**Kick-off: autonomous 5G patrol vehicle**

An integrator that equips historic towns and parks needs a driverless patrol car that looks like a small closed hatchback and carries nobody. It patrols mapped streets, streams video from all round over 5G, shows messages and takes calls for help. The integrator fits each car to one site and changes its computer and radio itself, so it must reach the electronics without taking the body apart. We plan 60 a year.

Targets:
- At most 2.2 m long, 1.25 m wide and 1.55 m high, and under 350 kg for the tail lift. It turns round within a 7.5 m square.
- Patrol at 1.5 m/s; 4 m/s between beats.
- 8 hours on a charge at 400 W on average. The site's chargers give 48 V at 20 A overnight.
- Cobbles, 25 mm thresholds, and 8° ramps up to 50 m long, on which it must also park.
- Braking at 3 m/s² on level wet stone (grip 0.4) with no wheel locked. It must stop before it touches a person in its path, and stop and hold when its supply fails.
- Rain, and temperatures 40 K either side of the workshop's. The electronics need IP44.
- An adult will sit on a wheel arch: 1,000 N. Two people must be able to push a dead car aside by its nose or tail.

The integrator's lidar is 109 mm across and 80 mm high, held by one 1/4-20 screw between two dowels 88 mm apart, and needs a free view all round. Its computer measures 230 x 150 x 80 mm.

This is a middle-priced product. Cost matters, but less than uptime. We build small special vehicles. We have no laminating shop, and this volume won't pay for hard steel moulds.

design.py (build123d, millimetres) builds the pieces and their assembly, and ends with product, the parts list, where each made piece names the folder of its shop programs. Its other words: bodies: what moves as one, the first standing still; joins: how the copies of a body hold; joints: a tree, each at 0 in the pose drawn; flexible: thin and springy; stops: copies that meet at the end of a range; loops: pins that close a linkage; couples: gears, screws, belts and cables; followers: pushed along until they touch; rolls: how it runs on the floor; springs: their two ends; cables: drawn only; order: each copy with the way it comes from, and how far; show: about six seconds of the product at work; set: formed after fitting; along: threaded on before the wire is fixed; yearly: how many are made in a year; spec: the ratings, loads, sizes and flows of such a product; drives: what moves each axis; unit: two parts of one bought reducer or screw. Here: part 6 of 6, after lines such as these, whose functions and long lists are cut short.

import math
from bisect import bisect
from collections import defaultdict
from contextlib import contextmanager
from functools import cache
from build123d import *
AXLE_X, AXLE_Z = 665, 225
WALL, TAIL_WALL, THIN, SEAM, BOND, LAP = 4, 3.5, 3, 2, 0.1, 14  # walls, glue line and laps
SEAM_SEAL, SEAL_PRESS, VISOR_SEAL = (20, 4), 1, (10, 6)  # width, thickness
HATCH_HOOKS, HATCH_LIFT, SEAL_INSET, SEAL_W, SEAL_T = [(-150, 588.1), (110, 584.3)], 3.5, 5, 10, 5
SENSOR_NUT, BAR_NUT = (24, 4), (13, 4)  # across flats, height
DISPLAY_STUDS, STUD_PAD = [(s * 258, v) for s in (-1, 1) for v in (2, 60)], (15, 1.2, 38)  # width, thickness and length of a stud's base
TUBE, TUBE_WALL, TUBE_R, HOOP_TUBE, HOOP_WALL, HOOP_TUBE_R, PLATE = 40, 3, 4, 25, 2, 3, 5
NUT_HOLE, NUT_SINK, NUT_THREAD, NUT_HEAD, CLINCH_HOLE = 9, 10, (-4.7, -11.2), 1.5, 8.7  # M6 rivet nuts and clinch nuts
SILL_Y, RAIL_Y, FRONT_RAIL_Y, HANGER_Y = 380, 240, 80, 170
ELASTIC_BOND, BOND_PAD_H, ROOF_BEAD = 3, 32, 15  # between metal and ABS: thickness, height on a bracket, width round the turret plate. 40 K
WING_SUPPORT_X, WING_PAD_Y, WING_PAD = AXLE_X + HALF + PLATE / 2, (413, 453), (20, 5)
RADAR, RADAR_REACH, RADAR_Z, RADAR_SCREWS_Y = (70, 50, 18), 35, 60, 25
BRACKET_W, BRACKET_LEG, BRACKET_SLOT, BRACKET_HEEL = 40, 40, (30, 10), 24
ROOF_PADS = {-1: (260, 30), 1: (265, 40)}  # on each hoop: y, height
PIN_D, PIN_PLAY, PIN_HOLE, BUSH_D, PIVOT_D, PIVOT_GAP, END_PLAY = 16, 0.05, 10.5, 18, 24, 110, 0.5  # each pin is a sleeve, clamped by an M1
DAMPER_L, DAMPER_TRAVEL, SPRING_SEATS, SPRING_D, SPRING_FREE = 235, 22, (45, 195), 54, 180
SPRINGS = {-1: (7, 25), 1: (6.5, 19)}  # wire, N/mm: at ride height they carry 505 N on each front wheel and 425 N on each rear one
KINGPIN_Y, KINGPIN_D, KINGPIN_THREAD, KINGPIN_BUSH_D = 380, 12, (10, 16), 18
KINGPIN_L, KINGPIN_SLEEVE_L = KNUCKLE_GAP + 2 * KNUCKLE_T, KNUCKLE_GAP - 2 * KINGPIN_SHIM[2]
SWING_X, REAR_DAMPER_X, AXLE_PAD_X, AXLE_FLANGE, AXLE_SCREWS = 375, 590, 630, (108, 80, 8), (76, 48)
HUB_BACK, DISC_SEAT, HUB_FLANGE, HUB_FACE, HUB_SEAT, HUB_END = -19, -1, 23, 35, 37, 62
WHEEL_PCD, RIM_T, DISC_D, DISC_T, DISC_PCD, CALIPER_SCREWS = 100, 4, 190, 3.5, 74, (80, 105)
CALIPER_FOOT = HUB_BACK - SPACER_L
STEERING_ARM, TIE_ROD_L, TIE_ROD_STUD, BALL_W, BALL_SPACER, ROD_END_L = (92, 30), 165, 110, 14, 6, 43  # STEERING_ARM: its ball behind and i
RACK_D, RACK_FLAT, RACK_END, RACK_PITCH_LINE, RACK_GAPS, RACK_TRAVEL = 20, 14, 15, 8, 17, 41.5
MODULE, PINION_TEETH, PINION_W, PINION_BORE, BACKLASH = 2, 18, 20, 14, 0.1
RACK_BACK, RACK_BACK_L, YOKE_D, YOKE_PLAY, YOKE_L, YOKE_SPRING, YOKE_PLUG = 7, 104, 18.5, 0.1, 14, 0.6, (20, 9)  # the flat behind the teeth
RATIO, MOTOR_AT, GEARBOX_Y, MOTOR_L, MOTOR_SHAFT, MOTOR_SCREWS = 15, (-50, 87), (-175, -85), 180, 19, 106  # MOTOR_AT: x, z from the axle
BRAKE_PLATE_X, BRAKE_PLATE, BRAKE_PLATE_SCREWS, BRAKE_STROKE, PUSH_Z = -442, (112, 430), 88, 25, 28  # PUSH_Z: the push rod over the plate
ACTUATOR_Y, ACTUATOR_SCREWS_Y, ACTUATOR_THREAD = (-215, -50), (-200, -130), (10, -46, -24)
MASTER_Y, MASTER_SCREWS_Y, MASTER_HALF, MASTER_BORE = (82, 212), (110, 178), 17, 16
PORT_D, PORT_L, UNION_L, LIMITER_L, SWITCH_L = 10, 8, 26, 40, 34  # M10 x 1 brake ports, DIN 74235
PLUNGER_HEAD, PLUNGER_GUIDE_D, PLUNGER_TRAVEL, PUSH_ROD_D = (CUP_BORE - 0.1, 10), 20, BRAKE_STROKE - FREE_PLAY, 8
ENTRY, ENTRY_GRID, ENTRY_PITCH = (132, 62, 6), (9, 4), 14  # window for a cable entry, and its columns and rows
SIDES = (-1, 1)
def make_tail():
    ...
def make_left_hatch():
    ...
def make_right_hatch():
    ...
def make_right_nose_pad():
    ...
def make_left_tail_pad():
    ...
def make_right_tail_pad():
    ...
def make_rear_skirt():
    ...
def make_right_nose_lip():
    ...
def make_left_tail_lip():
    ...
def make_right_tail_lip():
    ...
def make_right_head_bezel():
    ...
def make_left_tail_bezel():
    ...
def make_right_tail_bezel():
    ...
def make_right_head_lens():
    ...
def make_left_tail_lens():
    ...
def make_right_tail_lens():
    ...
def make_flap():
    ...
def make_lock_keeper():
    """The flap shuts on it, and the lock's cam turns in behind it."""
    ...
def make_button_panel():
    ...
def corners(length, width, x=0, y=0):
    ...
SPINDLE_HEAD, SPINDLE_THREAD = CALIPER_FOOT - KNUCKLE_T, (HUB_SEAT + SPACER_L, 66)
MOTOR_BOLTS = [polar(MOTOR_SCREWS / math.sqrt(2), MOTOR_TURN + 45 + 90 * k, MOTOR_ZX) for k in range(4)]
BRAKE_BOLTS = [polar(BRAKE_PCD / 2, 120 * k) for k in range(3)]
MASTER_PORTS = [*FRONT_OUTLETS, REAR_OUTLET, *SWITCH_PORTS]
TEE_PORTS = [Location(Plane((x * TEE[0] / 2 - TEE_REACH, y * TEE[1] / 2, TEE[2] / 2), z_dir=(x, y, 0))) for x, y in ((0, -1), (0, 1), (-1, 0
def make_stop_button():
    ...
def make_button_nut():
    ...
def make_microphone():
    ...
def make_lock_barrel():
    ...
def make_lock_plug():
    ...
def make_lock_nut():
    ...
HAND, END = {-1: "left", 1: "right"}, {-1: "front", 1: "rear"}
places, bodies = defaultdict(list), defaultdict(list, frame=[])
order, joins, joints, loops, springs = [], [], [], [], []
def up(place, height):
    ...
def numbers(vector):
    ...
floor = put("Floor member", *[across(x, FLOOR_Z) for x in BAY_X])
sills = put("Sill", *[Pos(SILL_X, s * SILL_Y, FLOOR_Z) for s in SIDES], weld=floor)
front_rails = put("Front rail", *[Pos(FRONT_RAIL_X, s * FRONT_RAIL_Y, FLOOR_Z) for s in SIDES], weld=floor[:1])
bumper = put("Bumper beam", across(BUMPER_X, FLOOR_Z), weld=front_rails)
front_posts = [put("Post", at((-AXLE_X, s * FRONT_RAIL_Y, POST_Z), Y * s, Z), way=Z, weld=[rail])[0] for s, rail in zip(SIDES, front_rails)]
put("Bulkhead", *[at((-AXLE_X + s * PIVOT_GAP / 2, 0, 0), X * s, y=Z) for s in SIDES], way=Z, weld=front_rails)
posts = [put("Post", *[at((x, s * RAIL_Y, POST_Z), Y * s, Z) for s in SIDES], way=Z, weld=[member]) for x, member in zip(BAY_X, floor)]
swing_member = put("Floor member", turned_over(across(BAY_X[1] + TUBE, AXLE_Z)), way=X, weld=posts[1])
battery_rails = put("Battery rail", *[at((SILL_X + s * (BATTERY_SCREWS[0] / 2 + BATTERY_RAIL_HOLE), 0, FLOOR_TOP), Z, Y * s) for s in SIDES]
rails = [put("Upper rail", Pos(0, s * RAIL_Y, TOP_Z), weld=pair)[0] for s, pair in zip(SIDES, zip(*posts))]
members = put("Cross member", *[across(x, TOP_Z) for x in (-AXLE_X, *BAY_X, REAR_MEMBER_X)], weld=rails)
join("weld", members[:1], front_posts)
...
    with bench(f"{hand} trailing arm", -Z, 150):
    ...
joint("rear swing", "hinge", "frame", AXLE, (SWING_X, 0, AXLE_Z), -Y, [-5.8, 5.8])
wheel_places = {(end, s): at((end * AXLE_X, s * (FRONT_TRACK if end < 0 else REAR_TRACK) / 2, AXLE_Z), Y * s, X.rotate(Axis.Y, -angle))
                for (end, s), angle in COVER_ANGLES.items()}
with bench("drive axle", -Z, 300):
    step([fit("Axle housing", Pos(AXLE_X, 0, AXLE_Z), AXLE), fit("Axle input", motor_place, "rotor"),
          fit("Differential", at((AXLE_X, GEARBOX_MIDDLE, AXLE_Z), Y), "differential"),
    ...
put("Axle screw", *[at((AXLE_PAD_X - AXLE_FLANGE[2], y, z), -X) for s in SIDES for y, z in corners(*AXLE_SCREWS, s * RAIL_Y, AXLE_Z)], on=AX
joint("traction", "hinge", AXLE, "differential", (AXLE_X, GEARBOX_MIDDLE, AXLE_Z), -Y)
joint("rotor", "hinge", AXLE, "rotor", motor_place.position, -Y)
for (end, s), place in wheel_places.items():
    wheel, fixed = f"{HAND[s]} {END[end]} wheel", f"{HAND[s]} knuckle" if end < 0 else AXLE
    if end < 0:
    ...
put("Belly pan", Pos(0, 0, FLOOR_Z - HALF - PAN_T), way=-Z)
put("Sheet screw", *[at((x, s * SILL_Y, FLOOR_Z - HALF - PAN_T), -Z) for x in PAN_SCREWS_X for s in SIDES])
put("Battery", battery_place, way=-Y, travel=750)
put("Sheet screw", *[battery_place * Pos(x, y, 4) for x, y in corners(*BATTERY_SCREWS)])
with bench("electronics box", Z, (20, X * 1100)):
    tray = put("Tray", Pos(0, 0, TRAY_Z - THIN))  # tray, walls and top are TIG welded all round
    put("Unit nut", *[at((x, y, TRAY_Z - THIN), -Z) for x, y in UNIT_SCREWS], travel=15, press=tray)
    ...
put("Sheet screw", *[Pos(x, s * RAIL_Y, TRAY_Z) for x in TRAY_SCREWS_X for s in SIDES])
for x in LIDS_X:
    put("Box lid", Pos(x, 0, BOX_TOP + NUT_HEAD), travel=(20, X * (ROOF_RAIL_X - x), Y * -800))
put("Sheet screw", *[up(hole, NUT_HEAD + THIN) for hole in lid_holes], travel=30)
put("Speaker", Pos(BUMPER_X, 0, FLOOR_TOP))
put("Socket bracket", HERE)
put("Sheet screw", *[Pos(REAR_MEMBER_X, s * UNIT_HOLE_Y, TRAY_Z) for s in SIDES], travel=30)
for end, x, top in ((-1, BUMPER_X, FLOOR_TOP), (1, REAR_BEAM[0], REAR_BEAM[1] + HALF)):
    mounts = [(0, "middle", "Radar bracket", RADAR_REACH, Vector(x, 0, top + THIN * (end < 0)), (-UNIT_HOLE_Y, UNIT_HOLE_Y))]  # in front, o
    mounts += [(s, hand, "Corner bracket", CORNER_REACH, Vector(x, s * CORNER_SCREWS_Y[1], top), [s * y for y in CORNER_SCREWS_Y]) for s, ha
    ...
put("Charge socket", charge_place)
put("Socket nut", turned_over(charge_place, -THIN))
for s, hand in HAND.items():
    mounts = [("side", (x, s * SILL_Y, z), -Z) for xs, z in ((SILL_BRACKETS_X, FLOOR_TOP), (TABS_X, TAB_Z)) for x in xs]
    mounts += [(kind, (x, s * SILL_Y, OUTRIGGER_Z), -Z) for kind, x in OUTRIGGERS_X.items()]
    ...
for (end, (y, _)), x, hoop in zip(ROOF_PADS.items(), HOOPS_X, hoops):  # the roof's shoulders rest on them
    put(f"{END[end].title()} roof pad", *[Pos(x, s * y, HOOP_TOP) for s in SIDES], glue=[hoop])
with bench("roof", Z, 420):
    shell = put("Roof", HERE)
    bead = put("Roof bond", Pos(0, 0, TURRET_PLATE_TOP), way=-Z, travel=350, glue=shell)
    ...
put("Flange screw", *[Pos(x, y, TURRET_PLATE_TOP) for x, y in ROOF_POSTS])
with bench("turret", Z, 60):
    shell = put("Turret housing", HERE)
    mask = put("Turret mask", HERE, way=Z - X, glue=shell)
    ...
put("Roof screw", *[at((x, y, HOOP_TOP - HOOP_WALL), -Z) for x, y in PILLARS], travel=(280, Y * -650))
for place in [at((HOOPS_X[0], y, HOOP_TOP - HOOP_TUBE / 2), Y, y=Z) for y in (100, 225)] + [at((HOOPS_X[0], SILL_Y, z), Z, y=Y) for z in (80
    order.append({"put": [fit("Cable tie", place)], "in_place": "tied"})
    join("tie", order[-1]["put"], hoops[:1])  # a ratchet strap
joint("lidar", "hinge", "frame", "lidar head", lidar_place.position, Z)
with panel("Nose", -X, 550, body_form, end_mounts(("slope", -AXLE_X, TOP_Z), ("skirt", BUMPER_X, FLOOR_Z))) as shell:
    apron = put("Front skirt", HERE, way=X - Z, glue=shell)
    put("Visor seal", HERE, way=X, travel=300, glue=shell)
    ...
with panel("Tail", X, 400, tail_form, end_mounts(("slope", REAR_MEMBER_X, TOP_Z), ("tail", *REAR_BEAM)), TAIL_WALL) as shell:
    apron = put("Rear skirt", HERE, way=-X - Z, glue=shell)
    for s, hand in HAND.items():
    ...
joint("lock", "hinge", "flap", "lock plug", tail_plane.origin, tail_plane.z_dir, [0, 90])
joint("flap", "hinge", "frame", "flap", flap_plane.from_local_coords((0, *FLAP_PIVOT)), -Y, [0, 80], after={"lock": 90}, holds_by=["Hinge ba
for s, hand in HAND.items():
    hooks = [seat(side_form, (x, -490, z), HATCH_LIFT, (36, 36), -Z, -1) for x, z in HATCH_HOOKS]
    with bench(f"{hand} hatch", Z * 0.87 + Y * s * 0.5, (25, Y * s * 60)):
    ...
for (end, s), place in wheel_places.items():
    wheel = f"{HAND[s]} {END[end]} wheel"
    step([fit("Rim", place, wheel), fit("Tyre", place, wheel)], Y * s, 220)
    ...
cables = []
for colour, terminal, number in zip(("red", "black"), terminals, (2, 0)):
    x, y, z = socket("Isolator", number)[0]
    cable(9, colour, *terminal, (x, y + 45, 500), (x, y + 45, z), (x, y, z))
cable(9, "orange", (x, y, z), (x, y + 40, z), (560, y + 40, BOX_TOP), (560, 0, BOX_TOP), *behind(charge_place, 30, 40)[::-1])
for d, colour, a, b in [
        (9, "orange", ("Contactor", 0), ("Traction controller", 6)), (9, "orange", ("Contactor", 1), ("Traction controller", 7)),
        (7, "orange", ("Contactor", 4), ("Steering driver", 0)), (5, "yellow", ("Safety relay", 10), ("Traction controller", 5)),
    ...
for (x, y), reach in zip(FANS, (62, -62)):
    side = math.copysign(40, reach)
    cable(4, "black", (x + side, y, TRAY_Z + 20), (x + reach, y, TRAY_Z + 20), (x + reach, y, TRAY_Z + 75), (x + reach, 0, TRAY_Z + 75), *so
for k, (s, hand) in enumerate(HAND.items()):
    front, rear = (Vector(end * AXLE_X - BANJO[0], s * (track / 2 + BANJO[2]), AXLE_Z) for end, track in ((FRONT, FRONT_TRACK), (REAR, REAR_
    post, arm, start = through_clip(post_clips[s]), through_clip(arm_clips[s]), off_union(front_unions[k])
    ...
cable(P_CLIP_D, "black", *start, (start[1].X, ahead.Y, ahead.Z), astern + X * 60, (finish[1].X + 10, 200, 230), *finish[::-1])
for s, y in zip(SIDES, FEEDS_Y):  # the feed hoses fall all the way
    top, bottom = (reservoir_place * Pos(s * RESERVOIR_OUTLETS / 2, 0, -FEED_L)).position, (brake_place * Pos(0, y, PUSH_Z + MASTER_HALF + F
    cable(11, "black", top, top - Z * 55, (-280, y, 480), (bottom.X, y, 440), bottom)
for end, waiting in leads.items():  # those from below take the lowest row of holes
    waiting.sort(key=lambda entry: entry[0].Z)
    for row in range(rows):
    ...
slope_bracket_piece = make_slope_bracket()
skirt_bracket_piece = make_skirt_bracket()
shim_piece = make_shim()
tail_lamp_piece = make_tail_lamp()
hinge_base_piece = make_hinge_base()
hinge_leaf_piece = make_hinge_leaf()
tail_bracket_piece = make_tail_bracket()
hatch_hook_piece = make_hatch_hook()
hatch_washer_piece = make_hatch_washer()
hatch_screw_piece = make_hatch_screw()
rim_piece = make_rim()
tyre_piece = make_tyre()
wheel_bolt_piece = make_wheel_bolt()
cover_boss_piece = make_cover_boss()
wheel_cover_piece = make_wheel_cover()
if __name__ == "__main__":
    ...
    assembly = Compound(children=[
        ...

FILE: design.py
        places["Right head bezel"][0] * make_right_head_bezel(),  # Right head bezel-1
        places["Right head lens"][0] * make_right_head_lens(),  # Right head lens-1
        places["Right nose lip"][0] * make_right_nose_lip(),  # Right nose lip-1
        places["Right nose pad"][0] * make_right_nose_pad(),  # Right nose pad-1
        *[place * slope_bracket_piece for place in places["Slope bracket"]],  # Slope bracket
        *[place * skirt_bracket_piece for place in places["Skirt bracket"]],  # Skirt bracket
        *[place * shim_piece for place in places["Shim"]],  # Shim
        places["Tail"][0] * make_tail(),  # Tail-1
        places["Rear skirt"][0] * make_rear_skirt(),  # Rear skirt-1
        places["Left tail bezel"][0] * make_left_tail_bezel(),  # Left tail bezel-1
        *[place * tail_lamp_piece for place in places["Tail lamp"]],  # Tail lamp
        places["Left tail lens"][0] * make_left_tail_lens(),  # Left tail lens-1
        places["Left tail lip"][0] * make_left_tail_lip(),  # Left tail lip-1
        places["Left tail pad"][0] * make_left_tail_pad(),  # Left tail pad-1
        places["Right tail bezel"][0] * make_right_tail_bezel(),  # Right tail bezel-1
        places["Right tail lens"][0] * make_right_tail_lens(),  # Right tail lens-1
        places["Right tail lip"][0] * make_right_tail_lip(),  # Right tail lip-1
        places["Right tail pad"][0] * make_right_tail_pad(),  # Right tail pad-1
        places["Button panel"][0] * make_button_panel(),  # Button panel-1
        places["Stop button"][0] * make_stop_button(),  # Stop button-1
        places["Button nut"][0] * make_button_nut(),  # Button nut-1
        places["Microphone"][0] * make_microphone(),  # Microphone-1
        places["Lock keeper"][0] * make_lock_keeper(),  # Lock keeper-1
        places["Flap"][0] * make_flap(),  # Flap-1
        places["Lock barrel"][0] * make_lock_barrel(),  # Lock barrel-1
        places["Lock nut"][0] * make_lock_nut(),  # Lock nut-1
        places["Lock plug"][0] * make_lock_plug(),  # Lock plug-1
        *[place * hinge_base_piece for place in places["Hinge base"]],  # Hinge base
        *[place * hinge_leaf_piece for place in places["Hinge leaf"]],  # Hinge leaf
        *[place * tail_bracket_piece for place in places["Tail bracket"]],  # Tail bracket
        places["Left hatch"][0] * make_left_hatch(),  # Left hatch-1
        *[place * hatch_hook_piece for place in places["Hatch hook"]],  # Hatch hook
        *[place * hatch_washer_piece for place in places["Hatch washer"]],  # Hatch washer
        *[place * hatch_screw_piece for place in places["Hatch screw"]],  # Hatch screw
        places["Right hatch"][0] * make_right_hatch(),  # Right hatch-1
        *[place * rim_piece for place in places["Rim"]],  # Rim
        *[place * tyre_piece for place in places["Tyre"]],  # Tyre
        *[place * wheel_bolt_piece for place in places["Wheel bolt"]],  # Wheel bolt
        *[place * cover_boss_piece for place in places["Cover boss"]],  # Cover boss
        *[place * wheel_cover_piece for place in places["Wheel cover"]],  # Wheel cover
    ])


STEEL, ALUMINIUM, SHEET_ALUMINIUM = "mild steel S235", "aluminium 6061-T6", "aluminium 5052-H32"
WHITE, DARK, BLACK, ZINC, SMOKE = "white paint", "#2f363d paint", "black paint", "zinc steel", "#252c34 plastic"


def made(material, finish, *names, **more):
    return {name: {"folder": name.lower().replace(" ", "_"), "material": material, "finish": finish, **more} for name in names}


def pair(*names):
    return [f"{hand} {name}" for name in names for hand in ("Left", "Right")]


def bought(what, material=None, finish=None, grams=None, threads=None):
    return {k: v for k, v in dict(bought=what, material=material, finish=finish, grams=grams, threads=threads).items() if v}


def thread(d, z0, z1, *centres, pitch=None, male=False):
    pitch = pitch or {3: 0.5, 4: 0.7, 5: 0.8, 6: 1, 8: 1.25, 10: 1.5, 12: 1.75, 16: 2}[d]
    return [{"male": male, "d": d, "pitch": pitch, "from": [x, y, z0], "to": [x, y, z1]} for x, y in centres or [(0, 0)]]


def shoulder(d, length, m, thread_l, grams):
    return bought(f"shoulder screw {d} x {length}, M{m}, ISO 7379, stainless A4", "stainless steel 316", "stainless steel", grams, thread(m, -length, -length - thread_l, male=True))


def port_threads(mouths):
    return [{"male": False, "d": PORT_D, "pitch": 1, "from": numbers(mouth.position), "to": numbers(up(mouth, -PORT_L).position)} for mouth in mouths]


def left_handed(threads):
    return [{**one, "left": True} for one in threads]


def composite(sizes, grams):
    return bought(f"flanged composite bush {sizes}", "mild steel strip with sintered bronze and PTFE lining", "tin-plated steel", grams)


def on_tray(name, what, finish, grams):
    return {name: bought(what, "aluminium", finish, grams)}


WHEEL = "pneumatic wheel 120/60-12 on a steel rim 4 x 100, 200 kg"
DAMPERS = {end: f"coil-over damper {DAMPER_L} mm, stroke {2 * DAMPER_TRAVEL}, bushed eyes {PIN_D}, cushioned ends, with spring {rate} N/mm, wire {wire}, free length {SPRING_FREE}" for end, (wire, rate) in SPRINGS.items()}
TRANSAXLE = "transaxle gearbox 15:1 with differential, oil bath, sealed half shafts, 300 N m"
MOTOR = "brushless motor 48 V 1500 W 3000 rpm, 4.8 N m, peak 18 N m, with Hall sensors and a two-channel safety encoder, IP65"
PARKING_BRAKE = "spring-applied brake 20 N m, 24 V, bore 19, 128 x 48.4, with hand release and cover ring, IP54"
GEAR_MOTOR = "worm gear motor 48 V 250 W 16:1, 9 N m, with spring-applied holding brake and two-channel absolute angle sensor, IP65"
ACTUATOR = "servo cylinder 24 V 150 W, 1500 N, stroke 25, rod M10, with CAN driver and a wired input that runs it out when opened, IP65"
MASTER = "tandem brake master cylinder, bore 16, five M10 x 1 ports, with return spring, for a remote reservoir"
LIDAR = "16-channel lidar with scan motor, 24 V 9 W over Ethernet, 109 x 80, IP67"
ROD_END, LOCK = "rod end DIN ISO 12240-4 K, female M10, 14 kN", "weatherproof cam lock, barrel 19, cam 35"
LEFT_ROD_END = "rod end DIN ISO 12240-4 K, female M10 left-hand, 14 kN"
ROD_END_THREAD = [{"male": False, "d": 10, "pitch": 1.5, "from": [ROD_END_L, 0, 0], "to": [ROD_END_L - 20, 0, 0]}]
SHANK, PORT_STUD = thread(20, -2, -20, pitch=1, male=True), thread(PORT_D, 0, -PORT_L, pitch=1, male=True)
RUBBER_BUSH = "bonded rubber-metal bush 10 x 40 x 50 x 60, 4 kN/mm radial, 15 degrees of twist and 3 of tilt"
ADHESIVE = f"elastic polyurethane body adhesive on primer, {ELASTIC_BOND} thick on spacer dots"
P_CLIP = "P-clip 8 mm, band 15 wide, rubber-lined steel, M6"
HINGE = "concealed torque hinge 0.4 N m with a stop at 80 degrees, bond-on"
PAD_THREADS = [{"male": False, "d": 10, "pitch": 1.5, "from": [AXLE_PAD_X - AXLE_X, y, z], "to": [AXLE_PAD_X - AXLE_X + 21, y, z]}
               for s in SIDES for y, z in corners(*AXLE_SCREWS, s * RAIL_Y)]

product = {
    "name": "Autonomous 5G patrol vehicle",
    "yearly": 60,
    "pieces": {
        **made("ABS", WHITE, "Roof", "Nose", "Tail", *pair("hatch", "side band"), "Turret housing", "Wheel cover", "Flap"),
        **made("ABS", DARK, *pair("side panel"), "Front skirt", "Rear skirt"),
        **made("ABS", "white plastic", "Lock keeper", "Cant rib"),
        **made("PC", SMOKE, "Visor", "Turret mask"),
        **made("acrylic", SMOKE, "Display frame", "Button panel", "Camera bezel"),
        **made("acrylic", "#d9606c plastic", "Display window"),
        **made("PA12", WHITE, "Turret cap", "Sonar holder", *pair("brow holder", "tail lip")),
        **made("resin", "clear", *pair("head lens", "tail lens")),
        **made("PA12", DARK, "Dark sonar holder", folder="sonar_holder"),
        **made("PA12", "#59636c paint", "Camera holder"),
        **made("acrylic", "clear", "Stereo window"),
        **made("PA12", DARK, *pair("shoulder pod", "head bezel", "tail bezel", "nose lip")),
        **made("PA12", "black plastic", "Cover boss", "Stereo holder", "Front antenna pad", "Rear antenna pad", *pair("pillar foot", "wing foot")),
        **made("foam", "light grey foam", "Turret gasket"),  # the gaskets are closed-cell EPDM
        **made("foam", "black foam", "Cap gasket", "Lid gasket", "Antenna seal"),
        **made(STEEL, BLACK, "Sill", "Floor member", "Cross member", "Post", "Upper rail", "Front rail", "Roof rail", "Hoop", "Battery rail", "Bulkhead",
               "Damper lug", "Swing lug", "Hanger", "Hoop tab", "Liner stay", "Trailing arm", "Axle flange", "Wishbone cheek", "Pivot tube", "Brake plate",
               "Lower web", "Upper web", "Wishbone bridge", "Outrigger", "Front wing support", "Rear wing support", "Roof spacer", "Roof post", "Swing eye",
               "Bumper beam", "Liner foot"),
        **made(STEEL, ZINC, *pair("knuckle"), "Skirt bracket", "Tail bracket", "Slope bracket"),
        **made("steel C45", ZINC, "Front hub", "Rear hub"),
        **made("steel C45", "chrome", "Rack"),
        **made("steel C45", "blackened steel", "Pinion"),  # it runs in grease, shut in its housing
        **made("alloy steel 42CrMo4", ZINC, "Spindle", "Hub washer"),
        **made("phosphor bronze", "bronze", "Yoke"),
        **made("stainless steel 303", "stainless steel", "Bearing spacer", "Spindle collar", "Ball spacer", "Pivot sleeve", "Eye sleeve", "Kingpin sleeve", "Push rod"),
        **made("spring steel", ZINC, "Brake spring"),
        **made("stainless steel 420", "stainless steel", "Brake disc"),
        **made(ALUMINIUM, "aluminium", "Carrier", "Rack housing", "Rack guide", "Turret pillar", "Spring cup"),
        **made(SHEET_ALUMINIUM, "aluminium", "Tray", "Turret plate", "Side bracket", "Pillar bracket", "Wing bracket", "Top bracket", "Socket bracket", "Hatch hook",
               "Box wall", "Box top", "Box lid", "Radar bracket", "Corner bracket"),

        **made(SHEET_ALUMINIUM, BLACK, "Belly pan", *pair("front wheel liner", "rear wheel liner"), "Front liner wall", "Front liner flange", "Rear liner wall"),
        **made("FR4", "green", "Body board"),
        # Screws without a lock nut go in with medium-strength thread locker; it is not listed under joins
        "Board screw": bought("ISO7380 M3x6"), "Unit screw": bought("ISO7380 M4x10"), "Hatch screw": bought("ISO7380 M5x20"),
        "Fan screw": bought("ISO7380 M4x40"), "Fan nut": bought("ISO10511 M4"), "Hub screw": bought("ISO7380 M6x12"), "Clinch nut": bought("CLINCH M6"),
        "Sheet screw": bought("ISO7380 M6x16"), "Pillar screw": bought("ISO7380 M8x25"), "Plate screw": bought("ISO4762 M6x16"),
        "Housing screw": bought("ISO4762 M6x25"), "Brake screw": bought("ISO4762 M6x70"), "Flange screw": bought("ISO4762 M8x20"),
        "Roof screw": bought("ISO4762 M8x60"), "Axle screw": bought("ISO4762 M10x25"),
        "Knuckle bolt": bought("ISO4762 M10x50"), "Rack bolt": bought("ISO4762 M10x55"),
        "Bracket screw": bought("ISO4762 M6x20"), "Pivot screw": bought("ISO4762 M10x140", finish=ZINC), "Eye screw": bought("ISO4762 M10x65", finish=ZINC),
        "Cap screw": bought("TAPPING 4.2x22"), "Stereo screw": bought("TAPPING 4.2x13"), "Unit nut": bought("CLINCH M4"), "Display nut": bought("ISO4032 M4"),
        "Wheel bolt": bought("wheel bolt M12 x 1.5, 60 degree cone, hexagon 17, 10.9", "alloy steel 10.9", ZINC, 55, thread(12, -8, -23, pitch=1.5, male=True)),
        "Sensor nut": bought("panel nut M20 x 1", "PA6", "black plastic", 1, thread(20, 0, SENSOR_NUT[1], pitch=1)),
        "Bar nut": bought("panel nut M8 x 1", "PA6", "black plastic", 0.5, thread(8, 0, BAR_NUT[1], pitch=1)),
        "Display stud": bought("bond-on stud M4 x 10, base 38 x 15", "stainless steel 316", "stainless steel", 6.3, thread(4, STUD_PAD[1], STUD_PAD[1] + 10, male=True)),
        "Shim": bought("slotted body shim 28 x 28 x 2", ZINC, ZINC, 10),
        "Float washer": bought("ISO7089 M6"), "Hatch washer": bought("sealing washer M5, 15 x 1.2, hard EPDM", "rubber EPDM", "black rubber", 0.2),
        "Bond pad": bought(f"{ADHESIVE}, pad {BRACKET_W} x {BOND_PAD_H}", "polyurethane rubber", "black rubber", 4.6),
        "Roof bond": bought(f"{ADHESIVE}, bead {ROOF_BEAD} wide", "polyurethane rubber", "black rubber", 73),
        "Yoke spring": bought("disc spring DIN 2093 C 18, 18 x 9.2 x 0.45, free height 1.05", "spring steel", "blackened steel", 0.7),
        "Yoke plug": bought("socket screw plug M20 x 1.5, 9 long", ZINC, ZINC, 18, thread(YOKE_PLUG[0], 0, YOKE_PLUG[1], pitch=1.5, male=True)),
        "Rack boot": bought("steering rack bellows 32 to 20, 65 to 160 long, with two ear clamps", "rubber CR", "black rubber", 40),
        "Left-hand jam nut": bought("thin hexagon nut M10 left-hand", ZINC, ZINC, 5.5, left_handed(thread(10, 0, 5))),
        "Tie rod": bought(f"turnbuckle stud M10 x {TIE_ROD_STUD}, right- and left-hand, hexagon 13", ZINC, ZINC, 80,
                          thread(10, 0, -40, male=True) + left_handed(thread(10, -TIE_ROD_STUD, 40 - TIE_ROD_STUD, male=True))),
        "Rivet nut": {**bought("blind rivet nut M6, reduced head, sheet 0.5-3, steel", ZINC, ZINC, 3.4, thread(6, *NUT_THREAD)), "set": True},
        "Lid nut": {**bought("blind rivet nut M6, flat head, sheet 0.5-3, steel", ZINC, ZINC, 4.3, thread(6, *NUT_THREAD)), "set": True},
        "Hose clip": bought(P_CLIP, ZINC, ZINC, 8.6), "Clip lining": {**bought(P_CLIP, "rubber", "black rubber", 1.3), "flexible": True},
        "Cable tie": bought("nylon loom strap 4.8 wide, closed round 25 mm square tube", "PA6", "black plastic", 1),
        **{f"{name.title()} cable grommet": bought(f"split multi-cable grommet {ENTRY[0]} x {ENTRY[1]} with strain relief, EPDM, IP54", "rubber EPDM", "black rubber", 140) for name in END.values()},
        **{f"{END[end].title()} roof pad": bought(f"rubber buffer {HOOP_TUBE} x {height}, EPDM", "rubber EPDM", "black rubber", 0.6 * height) for end, (_, height) in ROOF_PADS.items()},
        "Pivot nut": bought("ISO7040 M10"), "Kingpin nut": bought("ISO7040 M10"), "Hub nut": bought("ISO7040 M16"), "Jam nut": bought("ISO4035 M10"),
        "Inner ring": bought("BEARING 6204"), "Outer ring": bought("BEARING 6204"),
        "Lidar screw": bought("socket cap screw 1/4-20 x 1/2", "stainless steel 304", "stainless steel", 6, thread(6.35, 0, -12.7, pitch=1.27, male=True)),
        "Large washer": bought("large or penny washer ISO7093 M6, 18 x 1.6, zinc steel", ZINC, ZINC, 2.8),
        "Pillar washer": bought("large or penny washer ISO7093 M8, 24 x 2, zinc steel", ZINC, ZINC, 6.2),
        "Grommet": bought("cable grommet 5 x 8, EPDM", "rubber EPDM", "black rubber", 0.5),
        "Standoff": bought("brass board pillar M3 x 10, tapped through", "brass", "brass", 1.8, thread(3, 0, 5) + thread(3, 10, 5)),
        "Well nut": bought("well nut M5, EPDM with a brass insert", "rubber EPDM", "black rubber", 2.5, thread(5, -5, -13)),
        "Kingpin": shoulder(KINGPIN_D, KINGPIN_L, *KINGPIN_THREAD, 113), "Kingpin washer": bought("ISO7089 M10"),
        "Kingpin shim": bought("shim washer 12 x 24 x 1, hard stainless", "stainless spring steel 301", "stainless steel", 2.7),
        "Swing screw": bought("ISO4762 M10x90", finish=ZINC),
        "Swing bush": bought(RUBBER_BUSH, "rubber NR", "black rubber", 125), "Swing bush core": bought(RUBBER_BUSH, STEEL, ZINC, 110),
        "Pivot bush": composite("16 x 18 x 12, flange 24", 6.5), "Kingpin bush": composite("16 x 18 x 17, flange 24", 8.5),
        "Rack bush": composite("20 x 23 x 11.5, flange 30", 12),
        "Hub key": bought("parallel key DIN6885 A 8 x 7 x 40, steel C45", "steel C45", "bright steel", 17),
        "Motor key": bought("parallel key DIN6885 A 6 x 6 x 20, steel C45", "steel C45", "bright steel", 5.3),
        "Pinion key": bought("parallel key DIN6885 A 5 x 5 x 16, steel C45", "steel C45", "bright steel", 2.9),
        "Stop collar": bought("one-piece clamp collar 20 x 32 x 10 with its screw", "steel C45", "blackened steel", 38),
        "Rod end": bought(ROD_END, ZINC, ZINC, 55, ROD_END_THREAD), "Left-hand rod end": bought(LEFT_ROD_END, ZINC, ZINC, 55, left_handed(ROD_END_THREAD)),
        "Rod end ball": bought(ROD_END, "bearing steel", "chrome", 17), "Left-hand rod end ball": bought(LEFT_ROD_END, "bearing steel", "chrome", 17),
        "Tyre": bought(WHEEL, "rubber", "black rubber", 3300), "Rim": bought(WHEEL, STEEL, BLACK, 4200),
        "Caliper": bought("hydraulic disc brake caliper, 30 mm piston, for a 190 disc", "aluminium", BLACK, 800,
                          thread(8, CALIPER_FOOT, CALIPER_FOOT + 15, *[(r, 0) for r in CALIPER_SCREWS])),
        **{f"{END[end].title()} {part}": bought(DAMPERS[end], *rest) for end in SIDES for part, *rest in (
            ("damper body", "steel C45", BLACK, 650), ("damper rod", "steel C45", "chrome", 300), ("spring", "spring steel", "red paint", 450 if end < 0 else 390))},
        "Bump rubber": bought(DAMPERS[1], "rubber NR", "black rubber", 20),
        "Axle housing": bought(TRANSAXLE, "cast steel", "dark grey paint", 16000, PAD_THREADS + [
            {"male": False, "d": 8, "pitch": 1.25, "from": [x, GEARBOX_Y[1], z], "to": [x, GEARBOX_Y[1] - 16, z]} for z, x in MOTOR_BOLTS]),
        "Left half shaft": bought(TRANSAXLE, "alloy steel 42CrMo4", "steel", 3100, thread(16, HUB_SEAT - 1, SPINDLE_THREAD[1], male=True)),
        "Right half shaft": bought(TRANSAXLE, "alloy steel 42CrMo4", "steel", 4500, thread(16, HUB_SEAT - 1, SPINDLE_THREAD[1], male=True)),
        "Axle input": bought(TRANSAXLE, "case-hardening steel 16MnCr5", "steel", 760), "Differential": bought(TRANSAXLE, "case-hardening steel 16MnCr5", "steel", 2400),
        "Motor case": bought(MOTOR, "aluminium", BLACK, 6500, thread(6, MOTOR_L, MOTOR_L - 15, *BRAKE_BOLTS)), "Motor rotor": bought(MOTOR, "steel C45", "steel", 3500),
        "Brake body": bought(PARKING_BRAKE, STEEL, ZINC, 2344), "Brake rotor": bought(PARKING_BRAKE, "steel hub, aluminium disc with linings", "black linings", 255),
        "Brake seal": bought(PARKING_BRAKE, "rubber NBR", "black rubber", 26), "Brake cap": bought("sealing plug for a 35 bore, NBR", "rubber NBR", "black rubber", 10),
        "Brake flange": bought("friction flange 128 x 9 for a spring-applied brake, ground and nitrided", "steel C45", "blackened steel", 835),
        "Gear motor case": bought(GEAR_MOTOR, "aluminium", "grey paint", 3500),
        "Gear motor shaft": bought(GEAR_MOTOR, "steel C45", "steel", 480, thread(6, 0.5 - PINION_W / 2, 4)),
        "Actuator case": bought(ACTUATOR, "aluminium", "aluminium", 1900, thread(8, 0, 18, *[(0, y) for y in ACTUATOR_SCREWS_Y])),
        "Actuator rod": bought(ACTUATOR, "steel C45", "chrome", 135, [{"male": True, "d": ACTUATOR_THREAD[0], "pitch": 1.5,
                                                                       "from": [0, ACTUATOR_THREAD[1], PUSH_Z], "to": [0, ACTUATOR_THREAD[2], PUSH_Z]}]),
        "Cup circlip": bought("bore circlip DIN 472 30 x 1.2, groove 31.4 x 1.3", "spring steel", "blackened steel", 2),
        "Master cylinder": bought(MASTER, "aluminium", "aluminium", 520, thread(8, 0, 18, *[(0, y) for y in MASTER_SCREWS_Y]) + port_threads(MASTER_PORTS)),
        "Hose union": bought("swivel end of a braided brake hose, male M10 x 1", ZINC, ZINC, 26, PORT_STUD),
        "Pressure switch": bought("brake pressure switch 5 bar, 24 V, M10 x 1, IP67", ZINC, ZINC, 45, PORT_STUD),
        "Pressure limiter": bought("in-line brake pressure limiting valve, set to 10 bar, M10 x 1", ZINC, ZINC, 85, PORT_STUD + port_threads([Pos(0, 0, LIMITER_L)])),
        "Brake tee": bought("three-way brake union M10 x 1 with a lug", "brass", "brass", 110, port_threads(TEE_PORTS)),
        "Reservoir": bought("remote twin-chamber brake fluid reservoir 0.2 l with level switch", "PP", "white plastic", 110),
        "Master piston": bought(MASTER, "aluminium", "aluminium", 30),
        "Battery": bought("lithium iron phosphate battery 48 V 80 Ah with protection (BMS) on CAN, thermistors, fuse and a 200 W heater fed by the charger, steel case, IP65", STEEL, "#27415f paint", 45000),
        **on_tray("Computer", "fanless vehicle computer 24 V 90 W with 8 camera inputs and CAN", "dark grey paint", 3600),
        **on_tray("Network switch", "Ethernet switch 24 V 5 W with power over Ethernet", "#27415f paint", 450),
        **on_tray("Router", "5G router 12 V 10 W", BLACK, 480),
        **on_tray("Navigation unit", "satellite receiver with inertial unit 12 V 3 W", "orange paint", 180),
        **on_tray("Sonar hub", "12-channel ultrasonic controller 12 V 3 W, CAN", BLACK, 260),
        **on_tray("Amplifier", "audio amplifier 12 V 30 W with microphone input", "aluminium", 240),
        **on_tray("Steering driver", "servo driver 48 V 15 A, CAN", BLACK, 380),
        **on_tray("Safety relay", "configurable two-channel safety controller 24 V 8 W with radio stop, monitoring of speed, direction and stop ramp, and radar field switching",
                  "yellow paint", 620),
        **on_tray("Buffer", "capacitor buffer module 24 V 10 A, 1 kJ", "aluminium", 700),
        **on_tray("Converter 24 V", "fused DC-DC converter 48 V to 24 V 15 A", "aluminium", 650),
        **on_tray("Converter 12 V", "fused DC-DC converter 48 V to 12 V 15 A", "aluminium", 600),
        **on_tray("Contactor", "contactor 48 V 150 A with precharge and a 20 A branch fuse, coil 24 V", BLACK, 520),
        **on_tray("Traction controller", "brushless motor controller 48 V, 150 A peak in the phases, CAN, with safe torque off and a wired quick stop", "aluminium", 1900),
        **on_tray("Isolator", "battery isolator switch 48 V 200 A with fuses of 80 A, 25 A and twice 15 A, IP67", "red paint", 480),
        "Fan": bought("axial fan 80 x 80 x 25, 12 V 2 W, 64 m3/h", "PBT", "black plastic", 90),
        "Fan guard": bought("finger guard 80 x 80 with filter mat", "PBT", "black plastic", 30),
        "Speaker": bought("horn speaker 8 ohm 30 W, IP66", "ABS", "black plastic", 900),
        "Microphone": bought("sealed microphone capsule, 20 mm", "ABS", "black plastic", 8),
        "Charge socket": bought("charging socket 48 V 20 A, M28, IP67", "PA6", "black plastic", 60, thread(28, 0, -16, pitch=1.5, male=True)),
        "Socket nut": bought("panel nut M28 x 1.5", "brass", "nickel", 24, thread(28, 0, 6, pitch=1.5)),
        "Stop button": bought("emergency stop button 22 mm, low 30 mm head, twist release, 2 NC, IP65", "PA6", "#b3122a plastic", 50, thread(22, 0, -14, pitch=1.5, male=True)),
        "Button nut": bought("fixing ring M22 x 1.5", "PA6", "grey plastic", 4, thread(22, 0, 6, pitch=1.5)),
        "Sonar": bought("ultrasonic parking sensor 12 V 0.2 W, IP67, white", "ABS", "#dfe3e6 plastic", 15, SHANK),
        "Dark sonar": bought("ultrasonic parking sensor 12 V 0.2 W, IP67, black", "ABS", "black plastic", 15, SHANK),
        "Camera": bought("wide-angle camera 12 V 2 W, power over coax, IP67", "aluminium", "#59636c paint", 60, SHANK),
        "Visor camera": bought("camera 12 V 1.5 W, power over coax, IP67", "aluminium", "#59636c paint", 40, SHANK),
        "Stereo camera": bought("calibrated stereo camera 12 V 3 W, base 116, power over coax, IP66", "aluminium", "#59636c paint", 240),
        "Radar": bought("safety radar 60 GHz, 24 V 3 W, field 100 x 30 degrees to 9 m, 32 fields switched over a safe bus, IP67", "PBT", "black plastic", 110,
                        thread(4, 0, 10, *[(s * RADAR_SCREWS_Y, 0) for s in SIDES])),
        "Head lamp": bought("LED head lamp 12 V 5 W, IP67", "PC", "#c9ced3 plastic", 45, SHANK),
        "Tail lamp": bought("LED tail lamp 12 V 2 W, IP67", "PC", "#9aa2a8 plastic", 35, SHANK),
        "Light bar": bought("six-LED warning light 12 V 3 W, IP67", "PC", "#c9ced3 plastic", 25, thread(8, -2, -16, pitch=1, male=True)),
        "Antenna": bought("5G, 868 MHz and satellite puck antenna, IP67", "ASA", "white plastic", 160, SHANK),
        "Display": bought("red LED message display 12 V 25 W, 490 x 124, IP65", "ABS", "black plastic", 1500),
        "Lidar case": bought(LIDAR, "aluminium", "aluminium", 520, thread(6.35, 0, 9, pitch=1.27)), "Lidar head": bought(LIDAR, "PC", "black plastic", 310),
        "Lidar window": bought(LIDAR, "PC", "#16283a plastic", 40), "Lidar gland": bought(LIDAR, "PA6", "black plastic", 2),
        "Lock barrel": bought(LOCK, "zinc die-cast", "chrome", 18, thread(19, 0, -16, pitch=1, male=True)), "Lock plug": bought(LOCK, "zinc die-cast", ZINC, 22),
        "Lock nut": bought(LOCK, ZINC, ZINC, 3.2, thread(19, -WALL, -WALL - 3, pitch=1)),
        "Hinge base": bought(HINGE, "PA6", "black plastic", 16), "Hinge leaf": bought(HINGE, "PA6", "black plastic", 12),
        **{name: bought(f"self-adhesive EPDM sponge strip {SEAL_W} x {SEAL_T}", "foam", "black foam", 14) for name in pair("hatch seal")},
        **{name: bought("self-adhesive EPDM sponge strip {} x {}".format(*size), "foam", "black foam", grams)
           for names, size, grams in ((pair("seam seal"), SEAM_SEAL, 20), (["Brow seal"], SEAM_SEAL, 11), (["Visor seal"], VISOR_SEAL, 9)) for name in names},
        **{name: bought("self-adhesive EPDM strip {} x {}".format(*WING_PAD), "rubber EPDM", "black rubber", 13) for name in pair("nose pad", "tail pad")},
    },
    "bodies": dict(bodies),
    "joins": joins,
    "joints": joints,
    "loops": loops,
    "springs": springs,
    "followers": [{"joint": "master piston", "between": ["Master piston-1", "Push rod-1"], "toward": -1}],
    "stops": [*[{"joint": "rack", "at": -s * RACK_TRAVEL, "between": [f"Stop collar-{k}", f"Rack bush-{k}"]} for k, s in enumerate(SIDES, 1)],
              {"joint": "brake spring", "at": 0, "between": ["Push rod-1", "Cup circlip-1"]},
              {"joint": "brake spring", "at": PLUNGER_TRAVEL, "between": ["Push rod-1", "Spring cup-1"]}],
    "couples": [{"follows": "rack", "drive": "steering", "ratio": -RACK_TRAVEL / STEERING_TURN, "between": ["Rack-1", "Pinion-1"]},
                {"follows": "rotor", "drive": "traction", "ratio": RATIO, "between": ["Axle input-1", "Differential-1"], "unit": True},
                *[{"follows": f"{hand} rear wheel", "drive": "traction", "ratio": 1, "between": [f"{hand.title()} half shaft-1", "Differential-1"], "unit": True}
                  for hand in HAND.values()]],
    "rolls": {"along": [-1, 0, 0], "driven_by": "left rear wheel",
              "wheels": [[f"{HAND[s]} {END[end]} wheel", f"Tyre-{k}"] for k, (end, s) in enumerate(wheel_places, 1)]},
    "drives": [
        # Traction: 4.8 N m (18 peak) x 15 x 0.92. Steering: 0.8 N m (2 peak) x 16 x 0.7.
        {"joint": "traction", "by": ["Motor case-1", "Motor rotor-1"], "rated": 66, "peak": 248, "speed": 1200, "brake": True},
        {"joint": "steering", "by": ["Gear motor case-1", "Gear motor shaft-1"], "rated": 9, "peak": 22, "speed": 200, "brake": True},
        {"joint": "brake", "by": ["Actuator case-1", "Actuator rod-1"], "rated": 1000, "peak": 1500, "speed": 85},
        {"joint": "lidar", "by": ["Lidar case-1", "Lidar head-1"], "rated": 0.02, "peak": 0.05, "speed": 7200}],
    # 48 V: battery, 80 Ah, with its own fuse. Single 16 mm2 cores run to the isolator, from its 80 A fuse to the contactor, on to the traction controller
    #   (set to 60 A from the battery; encoder lead) and, as three phases, to the motor. The contactor also feeds the steering driver (20 A fuse; leads to
    #   motor with holding brake, and angle sensor). Each converter has a 15 A fuse in the isolator. The socket charges at 20 A from a charger outside,
    #   through the isolator and its 25 A fuse: there is no mains on board.
    # 24 V, 15 A: computer (6 cameras and the stereo camera over coax), network switch (lidar over Ethernet), and through the buffer, which keeps them
    #   for 5 s without supply: brake actuator and safety relay (contactor coil, parking brake, six radars).
    # 12 V, 15 A: router, navigation unit, sonar hub (12 sonars), amplifier (speaker, microphone), display, body board (head and tail lamps, light bars, fans;
    #   the loads of one output share its plug).
    # CAN runs from the computer to battery, traction controller, sonar hub and steering driver, and on from there to body board and brake actuator.
    # The safety relay has leads of its own from the motor's encoder, the steering angle sensor, a pressure switch in each brake circuit and the level switch.
    #   It arms only the three radars that face the way of travel, turns their field with the steering, holds it to the swept path, and sets its length by speed:
    #   0.3 m up to 0.3 m/s, 1.4 m at 1.5 (patrol), 4 m at 3 and 8.2 m at 4.7. Each is enough for a stop on wet stone by the rear wheels alone.
    # Protective stop, for something in that field: the quick stop makes the motor brake at once, and the actuator applies the discs.
    #   The motor's braking fades out as they bite; with cells below freezing the discs brake alone. The contactor stays in;
    #   the vehicle may steer and back away, and goes on when the field is clear.
    # Emergency stop, by the button, the radio stop (rear roof antenna) or the computer's watchdog: the same braking; at standstill the torque goes off,
    #   the contactor drops and the spring brakes of both motors close, until it is reset. Video stays on.
    # In either stop, if the speed isn't falling or a circuit has no pressure after 0.25 s, the torque goes off and the spring brake closes at once, as it does
    #   on a lost supply or encoder. Low fluid or a plug in the charging socket forbids a start. Once the spring brake holds, the actuator draws back.
    # Each cable but the single cores carries its return. Leads to a body panel part at a sealed plug beside it, which is not drawn
    "cables": cables,
    "order": order,
    "show": [{"move": {"traction": 180, "lidar": 720}, "seconds": 1.5}, {"light": True, "seconds": 0.3},
             {"move": {"steering": 130, "lidar": 1200}, "seconds": 1}, {"move": {"steering": -130, "lidar": 1920}, "seconds": 1.5},
             {"move": {"steering": 0, "traction": 360, "lidar": 2520}, "seconds": 1.3}, {"move": {"brake": BRAKE_STROKE, "brake spring": 13, "lidar": 2760}, "seconds": 0.5}],
    "spec": {"size": [1915, 1135, 1375], "grams": 300000, "volts": 48, "watts": 400, "ip": 44, "run_hours": 8},
}
